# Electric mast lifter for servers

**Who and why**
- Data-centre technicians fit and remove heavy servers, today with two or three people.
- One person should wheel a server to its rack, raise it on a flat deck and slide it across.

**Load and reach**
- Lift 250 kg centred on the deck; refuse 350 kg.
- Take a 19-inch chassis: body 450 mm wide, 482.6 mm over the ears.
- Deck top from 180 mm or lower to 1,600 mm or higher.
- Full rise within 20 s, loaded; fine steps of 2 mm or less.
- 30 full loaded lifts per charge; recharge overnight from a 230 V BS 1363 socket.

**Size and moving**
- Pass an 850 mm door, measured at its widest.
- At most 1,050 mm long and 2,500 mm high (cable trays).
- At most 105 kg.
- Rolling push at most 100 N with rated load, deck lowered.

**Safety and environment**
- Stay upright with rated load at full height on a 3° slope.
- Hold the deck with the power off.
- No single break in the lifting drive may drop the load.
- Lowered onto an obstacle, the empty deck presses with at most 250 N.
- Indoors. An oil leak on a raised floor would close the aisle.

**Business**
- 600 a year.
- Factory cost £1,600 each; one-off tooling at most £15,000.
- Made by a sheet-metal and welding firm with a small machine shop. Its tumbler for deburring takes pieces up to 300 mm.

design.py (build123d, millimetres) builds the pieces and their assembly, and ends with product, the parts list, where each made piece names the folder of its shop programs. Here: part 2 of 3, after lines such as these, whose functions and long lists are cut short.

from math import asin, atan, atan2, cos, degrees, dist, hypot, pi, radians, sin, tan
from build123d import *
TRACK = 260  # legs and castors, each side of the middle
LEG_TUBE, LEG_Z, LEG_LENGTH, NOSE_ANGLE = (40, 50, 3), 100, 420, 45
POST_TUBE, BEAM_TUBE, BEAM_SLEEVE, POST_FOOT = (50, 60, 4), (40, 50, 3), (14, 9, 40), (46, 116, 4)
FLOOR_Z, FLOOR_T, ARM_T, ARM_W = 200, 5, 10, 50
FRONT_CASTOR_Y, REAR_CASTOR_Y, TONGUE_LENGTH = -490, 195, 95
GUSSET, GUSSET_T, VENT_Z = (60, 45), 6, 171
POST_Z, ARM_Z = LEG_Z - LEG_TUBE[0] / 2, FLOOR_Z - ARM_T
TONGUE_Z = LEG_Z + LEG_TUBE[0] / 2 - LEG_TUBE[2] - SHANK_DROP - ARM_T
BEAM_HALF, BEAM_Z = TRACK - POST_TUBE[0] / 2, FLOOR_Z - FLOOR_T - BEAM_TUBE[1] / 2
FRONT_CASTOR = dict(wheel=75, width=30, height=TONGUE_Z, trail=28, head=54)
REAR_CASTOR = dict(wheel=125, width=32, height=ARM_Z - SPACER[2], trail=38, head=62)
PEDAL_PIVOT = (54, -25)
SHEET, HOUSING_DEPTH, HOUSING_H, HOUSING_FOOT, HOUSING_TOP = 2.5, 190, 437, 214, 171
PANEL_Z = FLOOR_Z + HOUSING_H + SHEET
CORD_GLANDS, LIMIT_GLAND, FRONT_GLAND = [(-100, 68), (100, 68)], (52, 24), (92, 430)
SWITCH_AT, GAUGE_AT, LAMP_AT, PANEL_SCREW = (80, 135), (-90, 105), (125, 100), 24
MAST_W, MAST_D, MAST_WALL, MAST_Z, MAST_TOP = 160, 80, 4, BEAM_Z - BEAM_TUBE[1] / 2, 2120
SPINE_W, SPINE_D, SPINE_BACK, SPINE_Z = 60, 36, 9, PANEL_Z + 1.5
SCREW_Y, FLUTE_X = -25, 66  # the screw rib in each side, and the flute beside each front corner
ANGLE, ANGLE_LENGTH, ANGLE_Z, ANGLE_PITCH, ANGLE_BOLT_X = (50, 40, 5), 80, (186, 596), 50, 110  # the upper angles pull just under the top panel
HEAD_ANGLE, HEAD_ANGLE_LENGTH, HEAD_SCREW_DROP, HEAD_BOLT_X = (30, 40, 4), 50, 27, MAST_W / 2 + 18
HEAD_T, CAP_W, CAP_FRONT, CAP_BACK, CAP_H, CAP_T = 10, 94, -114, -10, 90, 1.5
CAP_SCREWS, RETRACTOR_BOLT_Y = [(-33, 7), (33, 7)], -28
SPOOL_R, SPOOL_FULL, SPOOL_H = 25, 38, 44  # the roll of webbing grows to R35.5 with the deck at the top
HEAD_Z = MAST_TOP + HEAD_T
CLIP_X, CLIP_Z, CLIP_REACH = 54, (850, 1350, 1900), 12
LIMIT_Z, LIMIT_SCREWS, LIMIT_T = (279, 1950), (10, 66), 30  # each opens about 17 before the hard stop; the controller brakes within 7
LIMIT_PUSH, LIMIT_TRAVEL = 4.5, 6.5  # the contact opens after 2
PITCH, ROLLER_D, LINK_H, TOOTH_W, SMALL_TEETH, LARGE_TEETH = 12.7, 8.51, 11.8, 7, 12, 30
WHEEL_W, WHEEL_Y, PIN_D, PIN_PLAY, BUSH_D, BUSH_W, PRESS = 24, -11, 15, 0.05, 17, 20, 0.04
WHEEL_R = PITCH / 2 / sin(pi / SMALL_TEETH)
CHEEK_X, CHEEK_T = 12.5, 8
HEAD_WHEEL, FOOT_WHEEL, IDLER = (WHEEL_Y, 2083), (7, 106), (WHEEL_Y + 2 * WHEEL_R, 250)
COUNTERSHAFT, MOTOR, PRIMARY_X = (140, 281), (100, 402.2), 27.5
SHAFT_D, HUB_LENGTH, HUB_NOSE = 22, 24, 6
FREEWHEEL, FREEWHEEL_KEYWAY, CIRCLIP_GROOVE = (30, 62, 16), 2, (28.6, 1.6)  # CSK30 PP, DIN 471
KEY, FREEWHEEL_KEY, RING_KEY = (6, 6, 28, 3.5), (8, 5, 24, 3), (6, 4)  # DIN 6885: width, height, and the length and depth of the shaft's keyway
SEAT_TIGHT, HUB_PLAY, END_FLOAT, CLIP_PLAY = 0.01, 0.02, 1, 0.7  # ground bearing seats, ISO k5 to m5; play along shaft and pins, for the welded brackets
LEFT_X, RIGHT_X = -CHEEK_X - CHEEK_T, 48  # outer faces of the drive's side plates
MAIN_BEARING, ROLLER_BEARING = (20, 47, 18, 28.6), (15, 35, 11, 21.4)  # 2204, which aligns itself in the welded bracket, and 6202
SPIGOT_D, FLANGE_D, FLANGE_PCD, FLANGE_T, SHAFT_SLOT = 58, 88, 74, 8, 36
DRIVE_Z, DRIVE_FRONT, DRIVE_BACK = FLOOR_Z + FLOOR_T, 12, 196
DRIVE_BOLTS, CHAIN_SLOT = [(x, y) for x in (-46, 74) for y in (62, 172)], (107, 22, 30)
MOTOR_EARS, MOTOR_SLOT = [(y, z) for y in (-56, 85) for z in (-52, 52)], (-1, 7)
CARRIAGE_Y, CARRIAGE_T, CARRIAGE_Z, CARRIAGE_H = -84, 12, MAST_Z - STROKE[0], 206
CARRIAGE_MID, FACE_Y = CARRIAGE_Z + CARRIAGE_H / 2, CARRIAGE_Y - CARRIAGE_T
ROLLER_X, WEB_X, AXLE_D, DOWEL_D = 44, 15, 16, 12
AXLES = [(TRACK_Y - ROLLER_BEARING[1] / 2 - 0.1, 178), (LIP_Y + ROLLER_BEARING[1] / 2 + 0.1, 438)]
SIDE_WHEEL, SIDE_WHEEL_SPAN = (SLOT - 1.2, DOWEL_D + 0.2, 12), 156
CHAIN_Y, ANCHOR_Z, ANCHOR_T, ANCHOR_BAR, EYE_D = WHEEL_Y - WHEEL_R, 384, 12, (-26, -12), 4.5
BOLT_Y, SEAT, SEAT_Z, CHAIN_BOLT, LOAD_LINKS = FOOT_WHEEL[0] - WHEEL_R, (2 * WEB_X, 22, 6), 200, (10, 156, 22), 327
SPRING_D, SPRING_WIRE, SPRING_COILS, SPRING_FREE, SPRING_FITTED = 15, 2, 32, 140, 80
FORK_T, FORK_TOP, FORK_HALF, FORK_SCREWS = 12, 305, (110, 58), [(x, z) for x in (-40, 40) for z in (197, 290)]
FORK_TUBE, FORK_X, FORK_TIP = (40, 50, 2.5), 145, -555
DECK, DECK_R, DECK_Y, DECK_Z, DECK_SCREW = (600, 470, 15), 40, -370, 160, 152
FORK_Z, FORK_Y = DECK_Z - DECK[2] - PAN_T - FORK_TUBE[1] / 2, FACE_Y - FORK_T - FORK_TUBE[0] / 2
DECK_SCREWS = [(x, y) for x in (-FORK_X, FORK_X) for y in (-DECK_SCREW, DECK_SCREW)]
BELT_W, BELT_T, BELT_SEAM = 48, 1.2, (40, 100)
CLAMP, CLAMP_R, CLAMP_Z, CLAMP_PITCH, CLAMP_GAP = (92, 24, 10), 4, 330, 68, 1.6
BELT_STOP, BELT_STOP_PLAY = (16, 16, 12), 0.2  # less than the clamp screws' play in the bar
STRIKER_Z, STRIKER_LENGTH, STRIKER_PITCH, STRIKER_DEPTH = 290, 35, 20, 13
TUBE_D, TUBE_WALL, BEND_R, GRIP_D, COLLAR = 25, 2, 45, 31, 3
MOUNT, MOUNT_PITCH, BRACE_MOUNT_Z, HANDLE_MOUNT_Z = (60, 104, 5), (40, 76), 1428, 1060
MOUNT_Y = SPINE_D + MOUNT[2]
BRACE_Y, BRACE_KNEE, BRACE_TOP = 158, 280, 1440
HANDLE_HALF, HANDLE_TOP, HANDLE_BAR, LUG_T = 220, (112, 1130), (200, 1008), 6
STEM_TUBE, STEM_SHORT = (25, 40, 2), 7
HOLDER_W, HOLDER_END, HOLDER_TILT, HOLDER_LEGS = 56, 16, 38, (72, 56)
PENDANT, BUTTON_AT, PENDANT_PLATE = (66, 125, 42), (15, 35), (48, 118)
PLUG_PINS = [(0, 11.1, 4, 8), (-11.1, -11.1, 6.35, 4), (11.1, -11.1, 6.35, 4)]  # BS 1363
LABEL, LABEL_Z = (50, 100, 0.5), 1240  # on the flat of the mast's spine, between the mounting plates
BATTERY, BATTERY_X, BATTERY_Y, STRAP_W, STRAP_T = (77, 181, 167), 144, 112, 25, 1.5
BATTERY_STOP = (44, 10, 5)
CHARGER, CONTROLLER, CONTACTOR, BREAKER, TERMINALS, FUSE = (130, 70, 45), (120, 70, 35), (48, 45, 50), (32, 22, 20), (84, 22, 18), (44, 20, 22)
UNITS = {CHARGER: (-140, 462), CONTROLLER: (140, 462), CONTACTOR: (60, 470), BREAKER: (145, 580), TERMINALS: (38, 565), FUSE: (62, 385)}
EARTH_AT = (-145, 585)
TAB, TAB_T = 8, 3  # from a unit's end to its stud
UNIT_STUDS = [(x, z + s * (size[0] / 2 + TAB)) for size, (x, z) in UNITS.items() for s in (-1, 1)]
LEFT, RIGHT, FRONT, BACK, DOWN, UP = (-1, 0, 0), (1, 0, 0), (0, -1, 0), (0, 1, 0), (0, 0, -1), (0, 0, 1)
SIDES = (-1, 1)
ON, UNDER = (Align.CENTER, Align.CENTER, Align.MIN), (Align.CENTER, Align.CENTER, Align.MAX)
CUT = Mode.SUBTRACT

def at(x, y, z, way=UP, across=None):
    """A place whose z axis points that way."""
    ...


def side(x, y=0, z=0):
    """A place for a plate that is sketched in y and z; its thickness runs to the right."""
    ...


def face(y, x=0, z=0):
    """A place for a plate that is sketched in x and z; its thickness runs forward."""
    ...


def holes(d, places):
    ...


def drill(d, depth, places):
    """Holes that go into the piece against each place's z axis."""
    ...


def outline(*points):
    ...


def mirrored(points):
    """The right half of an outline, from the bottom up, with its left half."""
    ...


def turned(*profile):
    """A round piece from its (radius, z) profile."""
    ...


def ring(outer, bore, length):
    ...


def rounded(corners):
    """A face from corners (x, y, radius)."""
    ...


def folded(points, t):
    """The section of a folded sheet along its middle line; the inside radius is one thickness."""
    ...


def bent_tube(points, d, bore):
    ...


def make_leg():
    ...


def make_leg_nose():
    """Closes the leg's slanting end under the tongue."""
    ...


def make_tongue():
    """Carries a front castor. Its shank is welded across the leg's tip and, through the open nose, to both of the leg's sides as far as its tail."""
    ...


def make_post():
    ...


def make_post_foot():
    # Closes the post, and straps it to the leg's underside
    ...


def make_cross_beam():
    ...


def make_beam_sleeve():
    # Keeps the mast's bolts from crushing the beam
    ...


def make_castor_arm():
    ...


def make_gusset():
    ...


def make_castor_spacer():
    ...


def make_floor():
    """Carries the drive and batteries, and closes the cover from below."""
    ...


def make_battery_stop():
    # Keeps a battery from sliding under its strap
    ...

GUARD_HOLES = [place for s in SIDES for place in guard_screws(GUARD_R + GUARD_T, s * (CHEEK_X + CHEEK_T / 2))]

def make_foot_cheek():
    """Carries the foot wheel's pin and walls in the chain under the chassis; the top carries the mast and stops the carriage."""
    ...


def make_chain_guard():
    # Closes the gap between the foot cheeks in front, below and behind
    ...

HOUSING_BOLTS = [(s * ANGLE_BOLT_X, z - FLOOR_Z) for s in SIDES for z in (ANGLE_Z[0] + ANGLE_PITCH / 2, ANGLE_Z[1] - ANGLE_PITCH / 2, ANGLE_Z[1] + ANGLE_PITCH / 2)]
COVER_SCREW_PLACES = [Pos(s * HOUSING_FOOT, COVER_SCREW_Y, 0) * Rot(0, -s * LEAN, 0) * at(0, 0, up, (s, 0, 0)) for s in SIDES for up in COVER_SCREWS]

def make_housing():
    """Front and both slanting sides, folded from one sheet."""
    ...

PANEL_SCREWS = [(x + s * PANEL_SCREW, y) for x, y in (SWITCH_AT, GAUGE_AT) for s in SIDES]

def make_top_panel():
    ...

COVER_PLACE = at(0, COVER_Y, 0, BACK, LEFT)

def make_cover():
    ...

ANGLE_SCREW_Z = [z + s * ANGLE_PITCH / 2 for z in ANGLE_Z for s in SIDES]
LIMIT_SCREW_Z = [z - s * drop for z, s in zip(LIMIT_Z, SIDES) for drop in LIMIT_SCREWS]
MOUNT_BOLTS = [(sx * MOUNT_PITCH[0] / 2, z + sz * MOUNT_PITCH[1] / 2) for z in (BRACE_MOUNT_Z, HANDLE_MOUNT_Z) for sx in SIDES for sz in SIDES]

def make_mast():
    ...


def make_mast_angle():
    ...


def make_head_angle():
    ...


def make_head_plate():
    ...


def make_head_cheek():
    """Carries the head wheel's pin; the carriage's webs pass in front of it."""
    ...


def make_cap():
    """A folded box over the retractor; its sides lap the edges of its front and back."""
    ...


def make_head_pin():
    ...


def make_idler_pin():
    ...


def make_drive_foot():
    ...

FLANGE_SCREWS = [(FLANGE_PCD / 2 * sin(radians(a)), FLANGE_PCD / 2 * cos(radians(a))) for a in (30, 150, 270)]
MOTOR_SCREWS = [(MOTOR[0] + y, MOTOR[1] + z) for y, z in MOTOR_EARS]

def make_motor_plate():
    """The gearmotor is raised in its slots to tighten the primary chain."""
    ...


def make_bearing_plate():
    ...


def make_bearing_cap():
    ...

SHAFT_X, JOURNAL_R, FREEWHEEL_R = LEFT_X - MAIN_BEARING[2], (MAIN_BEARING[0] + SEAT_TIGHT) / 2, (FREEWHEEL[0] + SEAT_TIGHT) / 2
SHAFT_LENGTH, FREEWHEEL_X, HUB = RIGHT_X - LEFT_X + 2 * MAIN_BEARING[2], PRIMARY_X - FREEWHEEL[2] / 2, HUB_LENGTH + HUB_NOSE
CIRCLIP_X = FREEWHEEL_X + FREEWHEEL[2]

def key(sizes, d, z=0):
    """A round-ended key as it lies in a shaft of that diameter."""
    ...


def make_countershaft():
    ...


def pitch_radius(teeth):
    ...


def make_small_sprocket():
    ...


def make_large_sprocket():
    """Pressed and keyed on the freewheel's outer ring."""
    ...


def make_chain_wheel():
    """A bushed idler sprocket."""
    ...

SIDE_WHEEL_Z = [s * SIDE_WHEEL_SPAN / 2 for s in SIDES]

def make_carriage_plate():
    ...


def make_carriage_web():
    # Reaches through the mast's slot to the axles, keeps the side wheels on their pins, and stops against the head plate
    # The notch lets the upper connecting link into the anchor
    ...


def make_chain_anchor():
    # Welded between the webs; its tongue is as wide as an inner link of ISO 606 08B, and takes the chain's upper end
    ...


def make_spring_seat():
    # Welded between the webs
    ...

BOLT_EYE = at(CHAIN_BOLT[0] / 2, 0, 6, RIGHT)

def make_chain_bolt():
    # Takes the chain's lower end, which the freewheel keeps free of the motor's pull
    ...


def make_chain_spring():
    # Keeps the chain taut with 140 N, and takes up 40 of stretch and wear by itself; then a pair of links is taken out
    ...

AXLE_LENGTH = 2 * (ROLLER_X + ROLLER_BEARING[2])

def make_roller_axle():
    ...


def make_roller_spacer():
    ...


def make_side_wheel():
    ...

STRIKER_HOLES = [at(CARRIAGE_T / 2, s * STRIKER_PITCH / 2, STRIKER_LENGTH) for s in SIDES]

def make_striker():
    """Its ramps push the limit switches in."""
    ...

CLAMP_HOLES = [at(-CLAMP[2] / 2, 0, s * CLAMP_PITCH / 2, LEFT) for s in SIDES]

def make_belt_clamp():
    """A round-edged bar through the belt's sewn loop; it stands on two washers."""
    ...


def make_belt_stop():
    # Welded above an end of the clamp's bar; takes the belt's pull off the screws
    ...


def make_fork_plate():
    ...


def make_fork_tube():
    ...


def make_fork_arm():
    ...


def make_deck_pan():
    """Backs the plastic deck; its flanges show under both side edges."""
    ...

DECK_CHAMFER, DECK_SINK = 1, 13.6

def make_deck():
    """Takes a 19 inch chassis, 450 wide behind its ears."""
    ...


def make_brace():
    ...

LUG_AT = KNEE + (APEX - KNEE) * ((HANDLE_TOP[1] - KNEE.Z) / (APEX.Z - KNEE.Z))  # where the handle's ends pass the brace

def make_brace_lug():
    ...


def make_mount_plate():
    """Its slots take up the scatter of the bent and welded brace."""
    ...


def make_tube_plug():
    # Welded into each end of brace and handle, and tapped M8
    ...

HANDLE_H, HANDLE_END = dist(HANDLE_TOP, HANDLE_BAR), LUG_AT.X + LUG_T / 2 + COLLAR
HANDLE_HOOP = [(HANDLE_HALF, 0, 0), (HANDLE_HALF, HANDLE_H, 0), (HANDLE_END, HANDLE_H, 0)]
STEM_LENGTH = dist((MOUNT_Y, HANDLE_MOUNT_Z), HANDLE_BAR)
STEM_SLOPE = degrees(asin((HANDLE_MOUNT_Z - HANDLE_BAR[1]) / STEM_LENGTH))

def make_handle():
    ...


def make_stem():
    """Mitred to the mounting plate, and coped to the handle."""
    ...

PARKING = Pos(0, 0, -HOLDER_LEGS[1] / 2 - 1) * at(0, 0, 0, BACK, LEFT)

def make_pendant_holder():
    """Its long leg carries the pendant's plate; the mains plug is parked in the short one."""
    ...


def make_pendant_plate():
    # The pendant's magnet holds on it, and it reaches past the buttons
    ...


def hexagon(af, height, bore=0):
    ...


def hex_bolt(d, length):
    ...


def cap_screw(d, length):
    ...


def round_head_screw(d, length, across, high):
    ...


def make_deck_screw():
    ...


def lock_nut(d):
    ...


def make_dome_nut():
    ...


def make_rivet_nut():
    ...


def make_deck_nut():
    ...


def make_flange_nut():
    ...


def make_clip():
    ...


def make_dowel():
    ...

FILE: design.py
def bearing(sizes):
    """Inner and outer ring."""
    bore, outer, width, middle = sizes
    return ring(middle, bore, width), ring(outer, middle + 0.1, width)


def square_key(sizes, r):
    """A square-ended key as long as the freewheel is wide, r from its axis."""
    with BuildPart() as piece:
        with Locations((r, 0, 0)):
            Box(sizes[1], sizes[0], FREEWHEEL[2], align=(Align.MIN, Align.CENTER, Align.MIN))
    return piece.part


def make_ring_key():
    return square_key(RING_KEY, FREEWHEEL[1] / 2 - FREEWHEEL_KEYWAY)


def make_circlip():
    with BuildPart() as clip:
        add(ring(36, CIRCLIP_GROOVE[0], 1.5))
        Box(18, 4, 1.5, align=(Align.MAX, Align.CENTER, Align.MIN), mode=CUT)
    return clip.part


def make_freewheel():
    """A sprag clutch with its own ball bearing, keyed inside and out. It locks to raise and hold the load.
    Lowering, the deck's weight keeps it locked; when the deck comes to rest on something, the motor runs on idle."""
    bore, outer, width = FREEWHEEL
    with BuildPart() as freewheel:
        add(ring(outer, bore, width))
        Box(bore / 2 + FREEWHEEL_KEYWAY + 0.1, FREEWHEEL_KEY[0], width, align=(Align.MIN, Align.CENTER, Align.MIN), mode=CUT)
        add(make_ring_key(), mode=CUT)
    return freewheel.part


def gland(d, af, high):
    with BuildPart() as piece:
        add(hexagon(af, 3.5))
        add(turned((0, -8), (d / 2, -8), (d / 2, 5.5), (af / 2 + 1, 5.5), (af / 2 + 1, high - 6), (d / 2, high), (0, high)))
        Cylinder(3.5, 2 * high, mode=CUT)
    return piece.part


# ---------------------------------------------------------------- bought: chains

def chain_pins(wheels, start, links=0):
    """The pins (y, z) of a chain round wheels (centre, pitch radius: negative if clockwise): closed, or open and so many links long.
    The first lies start mm after it leaves the first wheel."""
    pairs = list(zip(wheels, wheels[1:] + wheels[:1]))
    headings = [atan2(b[1] - a[1], b[0] - a[0]) - asin((rb - ra) / dist(a, b)) for (a, ra), (b, rb) in pairs]
    on = lambda centre, r, heading: Vector(centre[0] + r * sin(heading), centre[1] - r * cos(heading))
    spans = []
    for ((a, ra), (b, rb)), heading, onward in zip(pairs, headings, headings[1:] + headings[:1]):
        leave, meet = on(a, ra, heading), on(b, rb, heading)
        wrap = (onward - heading) % (2 * pi if rb > 0 else -2 * pi)
        spans.append(((meet - leave).length / PITCH, lambda t, p=leave, q=meet: p + (q - p) * t))
        spans.append((wrap / 2 / asin(PITCH / 2 / rb), lambda t, c=b, r=rb, h=heading, w=wrap: on(c, r, h + w * t)))
    total = sum(pitches for pitches, _ in spans)
    count, pins = links + 1 if links else 2 * round(total / 2), []
    for k in range(count):
        run = (start / PITCH + k * (1 if links else total / count)) % total
        for pitches, place in spans:
            if run <= pitches:
                pins.append(place(run / pitches))
                break
            run -= pitches
    return pins


def tooth_angle(pins, centre, teeth):
    """Where a tooth of this sprocket stands, between two of the chain's rollers."""
    seated = [p - Vector(centre) for p in pins if abs((p - Vector(centre)).length - pitch_radius(teeth)) < 1e-6]
    roller = seated[len(seated) // 2]
    return degrees(atan2(roller.Y, roller.X)) + 180 / teeth


# From the anchor straight up to the head wheel, and from the foot wheel straight up to the chain bolt
LOAD_PINS = chain_pins([((WHEEL_Y, ANCHOR_Z), -WHEEL_R), (HEAD_WHEEL, -WHEEL_R), (IDLER, WHEEL_R), (COUNTERSHAFT, -WHEEL_R), (FOOT_WHEEL, -WHEEL_R),
                        ((FOOT_WHEEL[0], ANCHOR_Z), -WHEEL_R)], 0, LOAD_LINKS)
SHAFT_ANGLE = tooth_angle(LOAD_PINS, COUNTERSHAFT, SMALL_TEETH)
PRIMARY_WHEELS = [(MOTOR, -pitch_radius(SMALL_TEETH)), (COUNTERSHAFT, -pitch_radius(LARGE_TEETH))]
PRIMARY_PHASE = (tooth_angle(chain_pins(PRIMARY_WHEELS, 0), COUNTERSHAFT, LARGE_TEETH) - SHAFT_ANGLE) * LARGE_TEETH / 360 % 1
PRIMARY_PINS = chain_pins(PRIMARY_WHEELS, PRIMARY_PHASE * PITCH)
MOTOR_ANGLE = tooth_angle(PRIMARY_PINS, MOTOR, SMALL_TEETH)


def chain_link(inside, d, start, end):
    """Two side plates, so far from the middle, and the rollers or pins that run from start to end."""
    with BuildPart() as link:
        with BuildSketch(Plane.XY.offset(inside)):
            SlotCenterToCenter(PITCH, LINK_H - 0.1)
        extrude(amount=1.6)
        with Locations((0, 0, start)), GridLocations(PITCH, 0, 2, 1):
            Cylinder(d / 2, end - start, align=ON)
        mirror(about=Plane.XY)
    return link.part


def chain(pins):
    """Outer and inner links in turn; an open chain has a connecting link at each end."""
    links = [chain_link(5.7, 4, 5.5, 8.5), chain_link(3.9, ROLLER_D - 0.1, 0, 4)]
    places = [Pos((p + q) / 2) * Rot(0, 0, degrees(atan2(q.Y - p.Y, q.X - p.X))) for p, q in zip(pins, pins[1:])]
    solids = [solid for k, place in enumerate(places) for solid in (place * links[k % 2]).solids()]
    return solids[0].fuse(*solids[1:], *[Pos(p) * Cylinder(4.45 / 2, 16) for p in (pins[0], pins[-1])])


# ---------------------------------------------------------------- bought: castors

def castor_mount(head, stem=0, **_):
    """The fixed race, with an M12 stem or an M12 hole."""
    r = head / 2
    with BuildPart() as mount:
        add(turned((0, 0), (r - 10, 0), (r - 10, -3), (r - 5, -4), (r - 2, -7), (r - 2, -11), (10, -11), (10, -22), (0, -22)))
        if stem:
            Cylinder(6, stem, align=ON)
        else:
            drill(12, 18, [(0, 0, 0)])
    return mount.part


def castor_fork(wheel, width, height, trail, head, guard=False):
    axle, half, r = (trail, wheel / 2 - height), width / 2 + 5, head / 2
    with BuildPart() as fork:
        with BuildSketch(Plane.XZ):
            add(rounded([(-r + 6, -14, 0), (-r + 6, -26, 0), (trail - 9, axle[1] - 13, 10), (trail + 14, axle[1] - 13, 10), (trail + wheel / 5, -14, 3)]))
        extrude(amount=half, both=True)
        with Locations((trail, 0, -17)):
            Box(2 * wheel, 2 * half - 5, height, align=UNDER, mode=CUT)
        add(turned((0, -11), (r - 2, -11), (r, -13), (r, -20), (r - 3, -26), (0, -26)))
        drill(20.1, 11.5, [(0, 0, -11)])
        drill(5, 3, [(r + 7, 0, -14)])
        drill(6, 0.6, [at(trail, s * half, -30, (0, s, 0)) for s in SIDES])
        if guard:
            with BuildSketch(Plane.XY.offset(axle[1] - 26)), Locations((trail, 0)):
                RectangleRounded(wheel + 20, 2 * half + 5, 8)
                RectangleRounded(wheel + 15, 2 * half, 5.5, mode=CUT)
            extrude(amount=22)
            with Locations(at(PEDAL_PIVOT[0], 0, PEDAL_PIVOT[1], BACK)):
                Cylinder(2.5, 2 * half + 2)
        with Locations(at(trail, 0, axle[1], BACK)):
            Cylinder(5, 2 * half)
        with Locations(*[at(trail, s * half, axle[1], (0, s, 0)) for s in SIDES]):
            Cylinder(10, 2.5, align=ON)
            add(hexagon(13, 8))
    return fork.part


def castor_hub(wheel, width, **_):
    rim, half = 0.34 * wheel, width / 2
    dish = [(5.05, half + 2.2), (9, half + 2.2), (11, half - 2), (rim - 8, half - 3), (rim - 6, half - 7), (rim - 3, half - 7), (rim - 2, half), (rim, half)]
    return turned(*dish, *[(r, -z) for r, z in reversed(dish)])


def castor_tyre(wheel, width, **_):
    with BuildPart() as tyre:
        Cylinder(wheel / 2, width)
        fillet(tyre.edges().filter_by(GeomType.CIRCLE), width / 4)
        Cylinder(0.34 * wheel, width, mode=CUT)
    return tyre.part


def make_pedal():
    """Trodden down, its shoe presses on the tyre, and a catch inside the castor keeps it there."""
    with BuildPart() as pedal:
        with BuildSketch(Plane.XZ):
            add(folded([(0, 3), (32, 3), (52, -18), (64, -18)], 3))
            outline((22, 3), (22, -29), (25, -29), (25, 3))
            Circle(5)
            Circle(2.55, mode=CUT)
        extrude(amount=REAR_CASTOR["width"] / 2 + 2.3, both=True)
        with Locations(Pos(42, 0, -7.5) * Rot(0, 46, 0)), GridLocations(6, 0, 3, 1):
            Box(2, 28, 5)
    return pedal.part


# ---------------------------------------------------------------- bought: drive and electrics

def make_gearmotor():
    """Origin on the mounting face, at the output shaft; the motor stands upright behind it."""
    with BuildPart() as motor:
        with BuildSketch():
            add(rounded([(-65, -61, 9), (94, -61, 9), (94, 61, 9), (-65, 61, 9)]))
            holes(8.5, MOTOR_EARS)
        extrude(amount=-22)
        Cylinder(52, 80, align=UNDER)
        with Locations(at(56, -58, -40, BACK)):
            add(turned((0, 0), (21, 0), (21, 122), (39, 122), (39, 232), (36, 236), (36, 262), (0, 262)))
        with Locations(*[at(90, y, -40, RIGHT) for y in (135, 160)]):
            Cylinder(3, 12, align=ON)
        with Locations(*[at(86, 190, z, RIGHT) for z in (-50, -30)]):  # the brake's leads
            Cylinder(2, 12, align=ON)
        drill(28.1, 40, [(0, 0, 0)])
    return motor.part


MOTOR_SEAT = PRIMARY_X + TOOTH_W / 2 + HUB_NOSE - LEFT_X


def make_motor_shaft():
    with BuildPart() as shaft:
        add(turned((0, -40), (14, -40), (14, MOTOR_SEAT - HUB), (SHAFT_D / 2, MOTOR_SEAT - HUB), (SHAFT_D / 2, MOTOR_SEAT - 0.5), (0, MOTOR_SEAT - 0.5)))
        add(key(KEY, SHAFT_D, MOTOR_SEAT - HUB / 2), mode=CUT)
        drill(8, 20, [(0, 0, MOTOR_SEAT)])
    return shaft.part


def studs(places, d=5, high=8):
    with Locations(*places):
        Cylinder(d / 2, high, align=ON)


BATTERY_POSTS = [(s * 24, BATTERY[1] / 2 - 14, BATTERY[2]) for s in SIDES]


def make_battery():
    with BuildPart() as battery:
        Box(*BATTERY, align=ON)
        fillet(battery.edges().filter_by(Axis.Z), 3)
        studs(BATTERY_POSTS, 10)
    return battery.part


def make_battery_strap():
    """Round the battery and through two slots in the floor."""
    with BuildPart() as strap:
        with BuildSketch(Plane.XZ), Locations((0, (BATTERY[2] - FLOOR_T) / 2)):
            RectangleRounded(BATTERY[0] + 2 * STRAP_T, BATTERY[2] + FLOOR_T + 2 * STRAP_T, STRAP_T)
            Rectangle(BATTERY[0], BATTERY[2] + FLOOR_T, mode=CUT)
        extrude(amount=STRAP_W / 2, both=True)
        with Locations((0, 0, BATTERY[2] + STRAP_T)):
            Box(30, STRAP_W + 6, 8, align=ON)
    return strap.part

CHARGER_POSTS = [(x, 0, CHARGER[2]) for x in (55, 40, 15, 0, -30, -50)]  # live, neutral, lamp, lamp, plus, minus
POWER_POSTS = [(x, 20, CONTROLLER[2]) for x in (-42, -14, 14, 42)]  # plus, minus, motor, motor
SIGNAL_POSTS = [(x, -20, CONTROLLER[2]) for x in range(-45, 46, 15)]  # coil, coil, brake, brake, up, down, supply
CONTACTOR_POSTS = [(x, y, CONTACTOR[2]) for y in (11, -12) for x in (-12, 12)]  # out, in, coil, coil
BREAKER_POSTS = [(x, 0, BREAKER[2]) for x in (-9, 9)]
TERMINAL_POSTS = [(x, 0, TERMINALS[2]) for x in range(-36, 37, 9)]  # minus, up button and input, down input and button, 3 A out and in, 5 A out and in
FUSE_POSTS = [(x, 0, FUSE[2]) for x in (-15, 15)]


def unit(size, posts):
    """An electrical unit with two fixing tabs and its terminals."""
    with BuildPart() as case:
        Box(*size, align=ON)
        with BuildSketch():
            SlotCenterToCenter(size[0] + 2 * TAB, 14)
            holes(6.6, [(s * (size[0] / 2 + TAB), 0) for s in SIDES])
        extrude(amount=TAB_T)
        studs(posts)
    return case.part


def make_weld_stud():
    """The coat is masked round it."""
    return turned((0, 0), (3.25, 0), (3.25, 0.8), (2.5, 0.8), (2.5, 12), (0, 12))


def panel_unit(bezel, body, depth):
    """A unit that drops into the top panel, on two screws, with two terminals below."""
    with BuildPart() as case:
        with BuildSketch():
            RectangleRounded(2 * PANEL_SCREW + 12, bezel, bezel / 3)
            holes(4.5, [(s * PANEL_SCREW, 0) for s in SIDES])
        extrude(amount=3)
        extrude(body, amount=-depth)
        studs([(s * 8, 0, -depth - 8) for s in SIDES])
    return case.part

def make_main_switch():
    with BuildPart() as switch:
        add(panel_unit(34, Face(Wire.make_circle(14.8)), 30))
        drill(8.1, 12, [(0, 0, 3)])
        drill(12.1, 3.1, [(0, 0, -5.9)])
    return switch.part


def make_switch_knob():
    with BuildPart() as knob:
        add(turned((0, -12), (6, -12), (6, -9), (4, -9), (4, 0), (13, 0), (12, 6), (0, 6)))
        Box(6, 23, 13, align=ON)
    return knob.part


def make_gauge():
    with BuildPart() as gauge:
        add(panel_unit(26, Face.make_rect(35, 19), 20))
        with Locations((0, 0, 3)), GridLocations(3.5, 0, 8, 1):
            Box(2.5, 10, 1, mode=CUT)
    return gauge.part


def make_lamp():
    with BuildPart() as lamp:
        add(turned((0, -14), (4, -14), (4, 0), (6, 0), (5, 4), (2.5, 4), (2, 7), (0, 7)))
        studs([(s * 2, 0, -20) for s in SIDES], 1, 6)
    return lamp.part


LIMIT_FRONT, LIMIT_DROP = CARRIAGE_Y - LIMIT_PUSH + 13 - SCREW_Y, 83


def make_limit_switch():
    """Origin on the screw line, level with the plunger."""
    with BuildPart() as switch:
        with Locations((0, 7, 12)):
            Box(LIMIT_T, 52, LIMIT_DROP + 12, align=(Align.CENTER, Align.MAX, Align.MAX))
        fillet(switch.edges().filter_by(Axis.X), 3)
        studs([at(0, -40, 0, FRONT)], 16, -40 - LIMIT_FRONT)
        studs([at(0, -20, -LIMIT_DROP, DOWN)], 12, 6)
        drill(10.1, 25, [at(0, LIMIT_FRONT, 0, FRONT)])
        drill(4.5, LIMIT_T, [at(LIMIT_T / 2, 0, -drop, RIGHT) for drop in LIMIT_SCREWS])
    return switch.part


def make_limit_plunger():
    with BuildPart() as plunger:
        studs([at(0, LIMIT_FRONT - 7, 0, BACK)], 10, 27)
        with Locations(at(0, LIMIT_FRONT - 7, 0, RIGHT)):
            Cylinder(6, 5)
    return plunger.part


def make_cable_clip():
    with BuildPart() as clip:
        with Locations((-CLIP_REACH / 2 + 2, 0, 0)):
            Box(CLIP_REACH + 6, 10, 1.5, align=ON)
        with Locations(at(-CLIP_REACH, 0, 4.5, BACK)):
            Cylinder(4.5, 10)
            Cylinder(3, 10, mode=CUT)
        drill(4.5, 1.5, [(0, 0, 1.5)])
    return clip.part


BUTTONS = [(s * BUTTON_AT[0], BUTTON_AT[1], PENDANT[2]) for s in SIDES]


def make_pendant():
    with BuildPart() as pendant:
        Box(*PENDANT, align=ON)
        fillet(pendant.edges().filter_by(Axis.Z), 9)
        fillet(pendant.edges().group_by(Axis.Z)[-1], 4)
        with BuildSketch(Plane.XY.offset(14)):  # the seam between its shells
            RectangleRounded(PENDANT[0] + 2, PENDANT[1] + 2, 9)
            RectangleRounded(PENDANT[0] - 1.2, PENDANT[1] - 1.2, 8.4, mode=CUT)
        extrude(amount=0.8, mode=CUT)
        with BuildSketch(Plane.XY.offset(PENDANT[2])), Locations(*[b[:2] for b in BUTTONS]):
            RectangleRounded(19.2, 21.2, 3.1)
        extrude(amount=-9, mode=CUT)
        with Locations(at(0, -PENDANT[1] / 2, PENDANT[2] / 2 + 3, FRONT)):
            add(turned((0, 0), (9, 0), (9, 5), *[(7.5 - k / 2 - dip, z + 5 * k) for k in range(4) for dip, z in ((0, 5), (0, 8), (1.5, 8), (1.5, 10))], (0, 25)))
    return pendant.part


def make_button():
    with BuildPart() as button:
        with BuildSketch(Plane.XY.offset(-7)):
            RectangleRounded(19, 21, 3)
        extrude(amount=9)
    return button.part


def make_mains_plug():
    with BuildPart() as plug:
        with BuildSketch():
            add(rounded(mirrored([(24, -22, 7), (24, 4, 10), (12, 24, 7)])))
        extrude(amount=20)
        fillet(plug.edges().group_by(Axis.Z)[-1], 4)
        studs([at(20, -10, 10, RIGHT)], 11, 18)
        for x, y, w, h in PLUG_PINS:
            with Locations((x, y)):
                Box(w, h, 17.7 if x else 22.7, align=UNDER)
    return plug.part


SPOOL_Y, BELT_LENGTH = FACE_Y - CLAMP_GAP + SPOOL_R, HEAD_Z + SPOOL_H - CLAMP_Z


def make_retractor():
    """Ratchet on one side, rewind spring on the other; it locks when the belt runs out fast."""
    with BuildPart() as retractor:
        with Locations((0, -52, 0)):
            Box(60, 70, 3, align=ON)
        with Locations((0, SPOOL_Y, 0)), GridLocations(57, 0, 2, 1):
            Box(3, 28, SPOOL_H, align=ON)
        with Locations(at(0, SPOOL_Y, SPOOL_H, RIGHT)):
            Cylinder(SPOOL_R - BELT_T, 60)
        studs([at(s * 27, SPOOL_Y, SPOOL_H, (s, 0, 0)) for s in SIDES], 2 * SPOOL_FULL, 13)
        drill(11, 3, [(0, RETRACTOR_BOLT_Y, 3)])
    return retractor.part


def make_safety_belt():
    """From the spool down behind the bar, round it, and sewn to itself above it."""
    t, half, front, (low, high) = BELT_T, CLAMP[1] / 2, -CLAMP[2], BELT_SEAM
    with BuildPart() as belt:
        with BuildSketch(Plane.YZ):
            add(rounded([(t, -half - t, CLAMP_R + t), (t, BELT_LENGTH, 0), (0, BELT_LENGTH, 0), (0, high, 0), (-t, high, 0), (-t, low, 0),
                         (front - t, half, 0), (front - t, -half - t, CLAMP_R + t)]))
            add(rounded([(0, -half, CLAMP_R), (0, low, 0), (front, half, 0), (front, -half, CLAMP_R)]), mode=CUT)
            with Locations((SPOOL_R, BELT_LENGTH)):
                Circle(SPOOL_R)
                Circle(SPOOL_R - BELT_T, mode=CUT)
        extrude(amount=BELT_W / 2, both=True)
    return belt.part


def make_grip():
    return bent_tube([(STEM_TUBE[1] / 2 + 10, 0, 0), *HANDLE_HOOP[:2], (HANDLE_END + 5, HANDLE_H, 0)], GRIP_D, TUBE_D)


def make_label():
    with BuildPart() as label:
        with BuildSketch():
            RectangleRounded(*LABEL[:2], 4)
        extrude(amount=LABEL[2])
    return label.part


if __name__ == "__main__":
    # Places
    front_castors = [Pos(s * TRACK, FRONT_CASTOR_Y, TONGUE_Z) * Rot(0, 0, -90 * s) for s in SIDES]
    rear_castors = [Pos(s * TRACK, REAR_CASTOR_Y, REAR_CASTOR["height"]) * Rot(0, 0, 90 - 105 * s) for s in SIDES]
    front_axles, rear_axles = ([c * at(size["trail"], 0, size["wheel"] / 2 - size["height"], BACK) for c in castors]
                               for castors, size in ((front_castors, FRONT_CASTOR), (rear_castors, REAR_CASTOR)))
    pedals = [c * Pos(PEDAL_PIVOT[0], 0, PEDAL_PIVOT[1]) for c in rear_castors]
    cover_screws = [Pos(0, 0, FLOOR_Z) * p for p in COVER_SCREW_PLACES]
    nose_way = (0, -cos(radians(NOSE_ANGLE)), -sin(radians(NOSE_ANGLE)))
    wheels = [side(0, *centre) * Rot(0, 0, tooth_angle(LOAD_PINS, centre, SMALL_TEETH)) for centre in (HEAD_WHEEL, IDLER, FOOT_WHEEL)]
    guard = side(0, *FOOT_WHEEL)
    shaft = side(0, *COUNTERSHAFT) * Rot(0, 0, SHAFT_ANGLE)
    motor_shaft = side(LEFT_X, *MOTOR) * Rot(0, 0, MOTOR_ANGLE)
    caps = [at(x, *COUNTERSHAFT, (s, 0, 0), BACK) for x, s in zip((LEFT_X, RIGHT_X), SIDES)]
    motor_nuts = [side(-CHEEK_X, y, z) for y, z in MOTOR_SCREWS]
    spring_top = Pos(0, BOLT_Y, SEAT_Z + SPRING_FITTED)
    belt_bar = side(0, FACE_Y - CLAMP_GAP - CLAMP[2] / 2, CLAMP_Z)
    rollers = [at(s * ROLLER_X, y, z, (s, 0, 0)) for y, z in AXLES for s in SIDES]
    side_wheels = [face(CARRIAGE_Y + SIDE_WHEEL[2] + 0.5, 0, CARRIAGE_MID + z) for z in SIDE_WHEEL_Z]
    limits = [Pos(MAST_W / 2 + LIMIT_T / 2, SCREW_Y, z) * Rot(0, 90 - 90 * s, 0) for z, s in zip(LIMIT_Z, SIDES)]
    pushed = (LIMIT_PUSH, 0)
    housing_bolts = [(x, z + FLOOR_Z) for x, z in HOUSING_BOLTS]
    beam_bolts = [(s * ANGLE_BOLT_X, ANGLE_Z[0] - ANGLE_PITCH / 2) for s in SIDES]
    angle_nuts = [at(x, y, z, BACK) for y, bolts in ((SHEET, housing_bolts), (BEAM_TUBE[0], beam_bolts)) for x, z in bolts]
    handle = Pos(0, *HANDLE_BAR) * Rot(degrees(atan2(HANDLE_TOP[1] - HANDLE_BAR[1], HANDLE_TOP[0] - HANDLE_BAR[0])), 0, 0)
    stem = Pos(0, MOUNT_Y, HANDLE_MOUNT_Z) * Rot(-STEM_SLOPE, 0, 0)
    holder = stem * Pos(0, STEM_LENGTH - HOLDER_END, STEM_TUBE[0] / 2) * Rot(0, 0, 180) * Rot(HOLDER_TILT, 0, 0) * Pos(0, HOLDER_LEGS[0], SHEET)
    pendant = holder * Pos(0, PENDANT[1] / 2 - HOLDER_LEGS[0] + 6, SHEET)
    plug = holder * PARKING
    wall = lambda centre: at(centre[0], SHEET, centre[1], BACK, UP)
    earth = wall(EARTH_AT)
    batteries = [Pos(s * BATTERY_X, BATTERY_Y, FLOOR_Z) for s in SIDES]
    cord_glands = [Pos(x, y, PANEL_Z) for x, y in CORD_GLANDS]
    limit_glands = [at(FRONT_GLAND[0], 0, FRONT_GLAND[1], FRONT), Pos(*LIMIT_GLAND, PANEL_Z)]
    clips = [at(CLIP_X, 0, z, BACK, RIGHT) for z in CLIP_Z]
    main_inner, main_outer = bearing(MAIN_BEARING)
    roller_inner, roller_outer = bearing(ROLLER_BEARING)
    turn_over = Rot(180, 0, 0)

    def copies(piece, places):
        return [place * piece for place in places]

    assembly = Compound(children=[
        at(-BEAM_HALF, BEAM_TUBE[0] / 2, BEAM_Z, RIGHT, BACK) * make_cross_beam(),  # Cross beam-1
        *copies(make_beam_sleeve(), [at(x, 0, z, BACK) for x, z in beam_bolts]),  # Beam sleeve
        *copies(make_post(), [Pos(s * TRACK, POST_TUBE[1] / 2, POST_Z) for s in SIDES]),  # Post
        *copies(make_leg(), [at(s * TRACK, 0, LEG_Z, FRONT, UP) for s in SIDES]),  # Leg
        *copies(make_post_foot(), [Pos(s * TRACK, 0, POST_Z - POST_FOOT[2]) for s in SIDES]),  # Post foot
        *copies(make_leg_nose(), [at(s * TRACK, LEG_TUBE[0] / 2 - LEG_LENGTH, POST_Z, nose_way, RIGHT) for s in SIDES]),  # Leg nose
        *copies(make_tongue(), [Pos(s * TRACK, FRONT_CASTOR_Y, TONGUE_Z) for s in SIDES]),  # Tongue
        *copies(make_castor_arm(), [Pos(s * TRACK, 0, ARM_Z) for s in SIDES]),  # Castor arm
        *copies(make_gusset(), [side(s * (TRACK + 16) - GUSSET_T / 2, POST_TUBE[1], ARM_Z) for s in SIDES]),  # Gusset
        *copies(make_castor_spacer(), rear_castors),  # Castor spacer
        Pos(0, 0, FLOOR_Z - FLOOR_T) * make_floor(),  # Floor-1
        *copies(make_foot_cheek(), [side(x, *FOOT_WHEEL) for x in (LEFT_X, CHEEK_X)]),  # Foot cheek
        guard * make_chain_guard(),  # Chain guard-1
        *copies(round_head_screw(4, 10, 7.6, 2.2), [guard * p for p in GUARD_HOLES]),  # Guard screw
        *copies(make_battery_stop(), [b * Pos(0, s * (BATTERY[1] + BATTERY_STOP[1] + 2) / 2, 0) for b in batteries for s in SIDES]),  # Battery stop
        Pos(0, 0, FLOOR_Z) * make_housing(),  # Housing-1
        Pos(0, 0, PANEL_Z - SHEET) * make_top_panel(),  # Top panel-1
        Pos(0, 0, FLOOR_Z) * COVER_PLACE * make_cover(),  # Cover-1
        *copies(make_rivet_nut(), [p * Pos(0, 0, -SHEET) for p in cover_screws]),  # Cover nut
        *copies(round_head_screw(5, 12, 9.5, 2.75), cover_screws),  # Cover screw

        *copies(castor_mount(**FRONT_CASTOR), front_castors),  # Front castor race
        *copies(castor_fork(**FRONT_CASTOR), front_castors),  # Front castor fork
        *copies(castor_hub(**FRONT_CASTOR), front_axles),  # Front castor hub
        *copies(castor_tyre(**FRONT_CASTOR), front_axles),  # Front castor tyre
        *copies(hex_bolt(12, 25), [c * Pos(0, 0, ARM_T) for c in front_castors]),  # Castor bolt
        *copies(castor_mount(stem=45, **REAR_CASTOR), rear_castors),  # Rear castor race
        *copies(castor_fork(guard=True, **REAR_CASTOR), rear_castors),  # Rear castor fork
        *copies(castor_hub(**REAR_CASTOR), rear_axles),  # Rear castor hub
        *copies(castor_tyre(**REAR_CASTOR), rear_axles),  # Rear castor tyre
        *copies(make_pedal(), pedals),  # Brake pedal
        *copies(ring(24, 13, 2.5), [Pos(s * TRACK, REAR_CASTOR_Y, FLOOR_Z) for s in SIDES]),  # Castor washer
        *copies(make_dome_nut(), [Pos(s * TRACK, REAR_CASTOR_Y, FLOOR_Z + 2.5) for s in SIDES]),  # Dome nut

        Pos(0, 0, MAST_Z) * make_mast(),  # Mast-1
        *copies(make_mast_angle(), [at(s * MAST_W / 2, 0, z, (0, 0, -s), (s, 0, 0)) for z in ANGLE_Z for s in SIDES]),  # Mast angle
        *copies(round_head_screw(8, 20, 14, 4.4), [at(s * (MAST_W / 2 + t), SCREW_Y, z, (s, 0, 0)) for s in SIDES
                for t, z in (*((ANGLE[2], z) for z in ANGLE_SCREW_Z), (HEAD_ANGLE[2], MAST_TOP - HEAD_SCREW_DROP))]),  # Mast screw
        *copies(hex_bolt(8, 20), [at(x, -ANGLE[2], z, FRONT) for x, z in housing_bolts]),  # Angle bolt
        *copies(hex_bolt(8, 60), [at(x, -ANGLE[2], z, FRONT) for x, z in beam_bolts]),  # Beam bolt
        *copies(ring(16, 8.4, 1.6), angle_nuts),  # Angle washer
        *copies(lock_nut(8), [p * Pos(0, 0, 1.6) for p in angle_nuts]),  # Angle nut
        *copies(make_head_angle(), [at(s * MAST_W / 2, SCREW_Y, MAST_TOP, (0, s, 0), (s, 0, 0)) for s in SIDES]),  # Head angle
        Pos(0, 0, MAST_TOP) * make_head_plate(),  # Head plate-1
        *copies(make_head_cheek(), [side(x, *HEAD_WHEEL) for x in (LEFT_X, CHEEK_X)]),  # Head cheek
        *copies(hex_bolt(8, 25), [Pos(s * HEAD_BOLT_X, SCREW_Y, HEAD_Z) for s in SIDES]),  # Head bolt
        *copies(lock_nut(8), [at(s * HEAD_BOLT_X, SCREW_Y, MAST_TOP - HEAD_ANGLE[2], DOWN) for s in SIDES]),  # Head nut
        Pos(0, 0, HEAD_Z) * make_retractor(),  # Retractor-1
        Pos(0, FACE_Y - CLAMP_GAP, CLAMP_Z) * make_safety_belt(),  # Safety belt-1
        Pos(0, RETRACTOR_BOLT_Y, HEAD_Z + 3) * ring(20, 10.5, 2),  # Retractor washer-1
        Pos(0, RETRACTOR_BOLT_Y, HEAD_Z + 5) * hex_bolt(10, 16),  # Retractor bolt-1

        Pos(0, 0, HEAD_Z) * make_cap(),  # Cap-1
        *copies(round_head_screw(6, 10, 10.5, 3.3), [Pos(x, y, HEAD_Z + CAP_T) for x, y in CAP_SCREWS]),  # Cap screw

        *copies(make_chain_wheel(), [p * Pos(0, 0, -TOOTH_W / 2) for p in wheels]),  # Chain wheel
        *copies(ring(BUSH_D + PRESS, PIN_D, BUSH_W), [p * Pos(0, 0, -BUSH_W / 2) for p in wheels]),  # Bush
        side(LEFT_X, *HEAD_WHEEL) * make_head_pin(),  # Head pin-1
        at(RIGHT_X, *IDLER, LEFT) * make_idler_pin(),  # Idler pin-1
        side(LEFT_X, *FOOT_WHEEL) * make_head_pin(),  # Foot pin-1
        *copies(make_clip(), [at(CLIP_PLAY - LEFT_X, *HEAD_WHEEL, RIGHT, UP), at(LEFT_X - CLIP_PLAY, *IDLER, LEFT, DOWN), at(CLIP_PLAY - LEFT_X, *FOOT_WHEEL, RIGHT, UP)]),  # Pin clip
        Pos(0, 0, FLOOR_Z) * make_drive_foot(),  # Drive foot-1
        side(LEFT_X) * make_motor_plate(),  # Motor plate-1
        side(RIGHT_X - CHEEK_T) * make_bearing_plate(),  # Bearing plate-1
        *copies(hex_bolt(10, 25), [at(x, y, FLOOR_Z - FLOOR_T, DOWN) for x, y in DRIVE_BOLTS]),  # Drive bolt

        *copies(lock_nut(10), [Pos(x, y, DRIVE_Z) for x, y in DRIVE_BOLTS]),  # Drive nut
        *copies(make_bearing_cap(), caps),  # Bearing cap
        *copies(cap_screw(6, 16), [cap * Pos(x, y, FLANGE_T) for cap in caps for x, y in FLANGE_SCREWS]),  # Flange screw
        *copies(main_inner, caps),  # Shaft bearing inner
        *copies(main_outer, caps),  # Shaft bearing outer
        shaft * Pos(0, 0, SHAFT_X) * make_countershaft(),  # Countershaft-1
        *copies(key(KEY, SHAFT_D), [shaft * Pos(0, 0, LEFT_X + HUB / 2), motor_shaft * Pos(0, 0, MOTOR_SEAT - HUB / 2)]),  # Key
        *copies(make_small_sprocket(), [shaft * Pos(0, 0, TOOTH_W / 2) * turn_over, motor_shaft * Pos(0, 0, MOTOR_SEAT - HUB_NOSE) * turn_over]),  # Small sprocket
        shaft * Pos(0, 0, FREEWHEEL_X) * square_key(FREEWHEEL_KEY, FREEWHEEL[0] / 2 - FREEWHEEL_KEY[3]),  # Freewheel key-1
        shaft * Pos(0, 0, FREEWHEEL_X) * make_freewheel(),  # Freewheel-1
        shaft * Pos(0, 0, FREEWHEEL_X) * make_ring_key(),  # Ring key-1
        shaft * Pos(0, 0, CIRCLIP_X) * make_circlip(),  # Circlip-1
        shaft * Pos(0, 0, PRIMARY_X + TOOTH_W / 2) * turn_over * make_large_sprocket(),  # Large sprocket-1
        side(LEFT_X, *MOTOR) * make_gearmotor(),  # Gearmotor-1
        motor_shaft * make_motor_shaft(),  # Gearmotor shaft-1
        *copies(cap_screw(8, 45), [at(LEFT_X - 22, y, z, LEFT) for y, z in MOTOR_SCREWS]),  # Motor screw
        *copies(ring(16, 8.4, 1.6), motor_nuts),  # Motor washer
        *copies(lock_nut(8), [p * Pos(0, 0, 1.6) for p in motor_nuts]),  # Motor nut
        motor_shaft * Pos(0, 0, MOTOR_SEAT) * ring(30, 8.4, 2),  # End washer-1
        motor_shaft * Pos(0, 0, MOTOR_SEAT + 2) * hex_bolt(8, 16),  # End bolt-1
        side(PRIMARY_X) * chain([*PRIMARY_PINS, PRIMARY_PINS[0]]),  # Primary chain-1
        side(0) * chain(LOAD_PINS),  # Load chain-1

        face(CARRIAGE_Y, 0, CARRIAGE_MID) * make_carriage_plate(),  # Carriage plate-1
        *copies(make_carriage_web(), [side(x) for x in (-WEB_X - CHEEK_T, WEB_X)]),  # Carriage web
        face(CHAIN_Y + ANCHOR_T / 2, 0, ANCHOR_Z) * make_chain_anchor(),  # Chain anchor-1
        Pos(0, BOLT_Y, SEAT_Z - SEAT[2]) * make_spring_seat(),  # Spring seat-1
        Pos(0, BOLT_Y, LOAD_PINS[-1].Y - BOLT_EYE.position.Z) * make_chain_bolt(),  # Chain bolt-1
        Pos(0, BOLT_Y, SEAT_Z) * make_chain_spring(),  # Chain spring-1
        spring_top * ring(20, 10.5, 2),  # Spring washer-1
        spring_top * Pos(0, 0, 2) * lock_nut(10),  # Chain nut-1
        *copies(make_roller_axle(), [side(-AXLE_LENGTH / 2, y, z) for y, z in AXLES]),  # Roller axle
        *copies(make_roller_spacer(), [p * turn_over for p in rollers]),  # Roller spacer
        *copies(roller_inner, rollers),  # Roller inner
        *copies(roller_outer, rollers),  # Roller outer
        *copies(make_side_wheel(), side_wheels),  # Side wheel
        *copies(make_dowel(), [at(0, FACE_Y, CARRIAGE_MID + z, BACK) for z in SIDE_WHEEL_Z]),  # Side wheel pin
        side(MAST_W / 2, FACE_Y, STRIKER_Z) * make_striker(),  # Striker-1
        *copies(cap_screw(5, 45), [side(MAST_W / 2, FACE_Y, STRIKER_Z) * p for p in STRIKER_HOLES]),  # Striker screw
        *copies(make_belt_stop(), [face(FACE_Y, s * (CLAMP[0] - BELT_STOP[0]) / 2, CLAMP_Z + (CLAMP[1] + BELT_STOP[1]) / 2 + BELT_STOP_PLAY) for s in SIDES]),  # Belt stop
        belt_bar * make_belt_clamp(),  # Belt clamp-1
        *copies(ring(16, 8.4, CLAMP_GAP), [face(FACE_Y, s * CLAMP_PITCH / 2, CLAMP_Z) for s in SIDES]),  # Clamp washer
        *copies(cap_screw(8, 20), [belt_bar * p for p in CLAMP_HOLES]),  # Clamp screw
        face(FACE_Y, 0, FORK_Z) * make_fork_plate(),  # Fork plate-1
        at(-FORK_X, FORK_Y, FORK_Z, RIGHT, FRONT) * make_fork_tube(),  # Fork tube-1
        *copies(make_fork_arm(), [at(s * FORK_X, FORK_Y, FORK_Z, FRONT, (-s, 0, 0)) for s in SIDES]),  # Fork arm
        *copies(ring(20, 10.5, 2), [face(FACE_Y - FORK_T, x, z) for x, z in FORK_SCREWS]),  # Fork washer
        *copies(cap_screw(10, 25), [face(FACE_Y - FORK_T - 2, x, z) for x, z in FORK_SCREWS]),  # Fork screw
        Pos(0, DECK_Y, DECK_Z - DECK[2]) * make_deck_pan(),  # Deck pan-1
        Pos(0, DECK_Y, DECK_Z) * make_deck(),  # Deck-1
        *copies(make_deck_screw(), [Pos(x, DECK_Y + y, DECK_Z - DECK_SINK / 2 + 6.72) for x, y in DECK_SCREWS]),  # Deck screw
        *copies(make_deck_nut(), [at(x, DECK_Y + y, FORK_Z + FORK_TUBE[1] / 2, DOWN) for x, y in DECK_SCREWS]),  # Deck nut

        Pos(0, 0, FLOOR_Z) * make_brace(),  # Brace-1
        *copies(make_mount_plate(), [face(MOUNT_Y, 0, z) for z in (BRACE_MOUNT_Z, HANDLE_MOUNT_Z)]),  # Mount plate
        *copies(ring(12, 6.4, 1.6), [at(x, MOUNT_Y, z, BACK) for x, z in MOUNT_BOLTS]),  # Mount washer
        *copies(hex_bolt(6, 16), [at(x, MOUNT_Y + 1.6, z, BACK) for x, z in MOUNT_BOLTS]),  # Mount bolt
        *copies(make_brace_lug(), [side(s * LUG_AT.X - LUG_T / 2, *HANDLE_TOP) for s in SIDES]),  # Brace lug
        *copies(make_tube_plug(), [*[Pos(s * TRACK, BRACE_Y, FLOOR_Z) for s in SIDES], *[at(s * (HANDLE_END - COLLAR), *HANDLE_TOP, (s, 0, 0)) for s in SIDES]]),  # Tube plug
        *copies(hex_bolt(8, 25), [at(s * TRACK, BRACE_Y, ARM_Z, DOWN) for s in SIDES]),  # Brace bolt
        *copies(cap_screw(8, 20), [at(s * (LUG_AT.X - LUG_T / 2), *HANDLE_TOP, (-s, 0, 0)) for s in SIDES]),  # Handle screw
        handle * make_handle(),  # Handle-1
        *copies(make_grip(), [handle * Rot(0, 180, 0), handle]),  # Grip
        stem * at(0, 0, 0, BACK, DOWN) * make_stem(),  # Stem-1
        holder * make_pendant_holder(),  # Pendant holder-1
        pendant * Pos(0, 0, -SHEET) * make_pendant_plate(),  # Pendant plate-1
        pendant * make_pendant(),  # Pendant-1
        *copies(make_button(), [pendant * Pos(b) for b in BUTTONS]),  # Button
        plug * make_mains_plug(),  # Mains plug-1
        at(0, SPINE_D, LABEL_Z, BACK, LEFT) * make_label(),  # Label-1

        *copies(make_battery(), batteries),  # Battery
        *copies(make_battery_strap(), batteries),  # Battery strap
        wall(UNITS[CHARGER]) * unit(CHARGER, CHARGER_POSTS),  # Charger-1
        wall(UNITS[CONTROLLER]) * unit(CONTROLLER, POWER_POSTS + SIGNAL_POSTS),  # Controller-1
        wall(UNITS[CONTACTOR]) * unit(CONTACTOR, CONTACTOR_POSTS),  # Contactor-1
        wall(UNITS[BREAKER]) * unit(BREAKER, BREAKER_POSTS),  # Breaker-1
        wall(UNITS[TERMINALS]) * unit(TERMINALS, TERMINAL_POSTS),  # Terminal block-1
        wall(UNITS[FUSE]) * unit(FUSE, FUSE_POSTS),  # Fuse holder-1
        *copies(make_weld_stud(), [wall(p) for p in UNIT_STUDS]),  # Unit stud
        *copies(make_flange_nut(), [wall(p) * Pos(0, 0, TAB_T) for p in UNIT_STUDS]),  # Unit nut
        earth * make_weld_stud(),  # Earth stud-1
        earth * Pos(0, 0, 0.8) * ring(10, 5.3, 1.8),  # Earth washer-1
        earth * Pos(0, 0, 2.6) * hexagon(8, 4.7, 5),  # Earth nut-1
        Pos(*SWITCH_AT, PANEL_Z) * make_main_switch(),  # Main switch-1
        Pos(*SWITCH_AT, PANEL_Z + 3) * make_switch_knob(),  # Switch knob-1
        Pos(*GAUGE_AT, PANEL_Z) * make_gauge(),  # Battery gauge-1
        Pos(*LAMP_AT, PANEL_Z) * make_lamp(),  # Charge lamp-1
        at(*LAMP_AT, PANEL_Z - SHEET, DOWN) * hexagon(13, 4, 8),  # Lamp nut-1
        *copies(round_head_screw(4, 12, 8, 3.1), [Pos(x, y, PANEL_Z + 3) for x, y in PANEL_SCREWS]),  # Panel screw
        *copies(lock_nut(4), [at(x, y, PANEL_Z - SHEET, DOWN) for x, y in PANEL_SCREWS]),  # Panel nut
        *copies(gland(16, 19, 25), cord_glands),  # Cord gland
        *copies(hexagon(22, 5, 16), [p * Pos(0, 0, -SHEET) * turn_over for p in cord_glands]),  # Cord gland nut
        *copies(gland(12, 15, 22), limit_glands),  # Limit gland
        *copies(hexagon(17, 5, 12), [p * Pos(0, 0, -SHEET) * turn_over for p in limit_glands]),  # Limit gland nut
        *copies(make_limit_switch(), limits),  # Limit switch
        *copies(make_limit_plunger(), [p * Pos(0, push, 0) for p, push in zip(limits, pushed)]),  # Limit plunger
        *copies(cap_screw(4, 40), [at(MAST_W / 2 + LIMIT_T, SCREW_Y, z, RIGHT) for z in LIMIT_SCREW_Z]),  # Limit screw
        *copies(make_cable_clip(), clips),  # Cable clip
        *copies(round_head_screw(4, 8, 8, 3.1), [p * Pos(0, 0, 1.5) for p in clips]),  # Clip screw
    ])

    RED, BLACK, SILVER, ZINC = "#d40f1e paint", "#1a1a1c paint", "#b6b9bd paint", "zinc steel"
    S235, S355, DC01, C45, FREE = "mild steel S235", "structural steel S355", "steel DC01", "steel C45", "free-cutting steel 11SMnPb30"
    FRONT_UNIT, REAR_UNIT = "swivel castor 75 mm 200 kg with polyurethane tread, M12 bolt hole", "swivel castor 125 mm 150 kg with brake and foot guard, M12 stem"

    MOTOR_UNIT = "worm gearmotor 24 V 800 W 110 rpm 35 Nm, self-locking, with spring brake"
    CONTROL_UNIT = "reversing DC motor controller 24 V 70 A with soft start, overload cut-out, and outputs for brake and line contactor"
    BEARING_UNIT, STUD_UNIT = "self-aligning ball bearing 2204-2RS, 20 x 47 x 18", "weld stud ISO 13918 PT M5 x 12"
    BELT_UNIT, PENDANT_UNIT = "safety belt retractor with 48 mm webbing and sewn end loop, 15 kN", "two-button pendant switch 24 V 3 A with 60 N magnet and coiled cord"
    LIMIT_UNIT, SWITCH_UNIT = "roller plunger limit switch 24 V 5 A, normally closed", "rotary battery switch 24 V 60 A"

    def made(material, finish, *names):
        return {name: {"folder": name.lower().replace(" ", "_"), "material": material, "finish": finish} for name in names}

    def bought(what, material, finish, grams, **more):
        return {"bought": what, "material": material, "finish": finish, "grams": grams, **more}

    def thread(male, d, pitch, start, end):
        return [{"male": male, "d": d, "pitch": pitch, "from": [0, 0, start], "to": [0, 0, end]}]

    def every(name, count):
        return [f"{name}-{k + 1}" for k in range(count)]

    def put(names, way=UP, travel=60, **more):
        return {"put": [names] if isinstance(names, str) else names, "from": way, "travel": travel, **more}

    def from_sides(name, travel=60, first=1, inward=False):
        """The left copy from the left and the right one from the right."""
        return [put(f"{name}-{first + k}", (-s if inward else s, 0, 0), travel) for k, s in enumerate(SIDES)]

    def group(name, first, *steps):
        return {"group": name, "steps": [{"put": first if isinstance(first, list) else [first]}, *steps]}

    def axis_of(place):
        return Plane(place).z_dir

    def hinge(name, on, place, axis=None, **more):
        return {"name": name, "type": "hinge", "on": on, "moves": name, "at": place.position, "axis": axis or axis_of(place), **more}

    def slide(name, place, axis, travel):
        return {"name": name, "type": "slide", "on": "frame", "moves": name, "at": place.position, "axis": axis, "range": travel}

    def cable(d, colour, *points):
        """Through the points, leaving and arriving along its first and last stretch."""
        points = [Vector(p) for p in points]
        runs = [(b - a).normalized() for a, b in zip(points, points[1:])]
        return {"d": d, "finish": f"{colour} rubber", "through": [["frame", p, (a + b).normalized()] for p, a, b in zip(points, [runs[0], *runs], [*runs, runs[-1]])]}

    def post(place, point, out=14):
        """A terminal's tip, and a point straight off it."""
        return [(place * Pos(point) * Pos(0, 0, z)).position for z in (8, 8 + out)]

    def wire(d, colour, start, end, *via):
        return cable(d, colour, *start, *via, *reversed(end))

    def cord(d, start, via, end, *cores):
        """The sheath follows its first core to the terminal; the others, as (colour, end), run inside it and branch off there."""
        return [wire(d, "black", start, end, *via), *[wire(1.8, colour, start, other, *via) for colour, other in cores]]

    def through(place, above, below=24):
        """Down through a gland."""
        return [(place * Pos(0, 0, z)).position for z in (above + 12, above, -8, -below)]

    def coil(start, end, turns, r=6):
        frame = Plane(start, z_dir=Vector(end) - Vector(start))
        return [frame.from_local_coords((r * cos(k * pi / 2), r * sin(k * pi / 2), dist(start, end) * k / turns / 4)) for k in range(4 * turns + 1)]
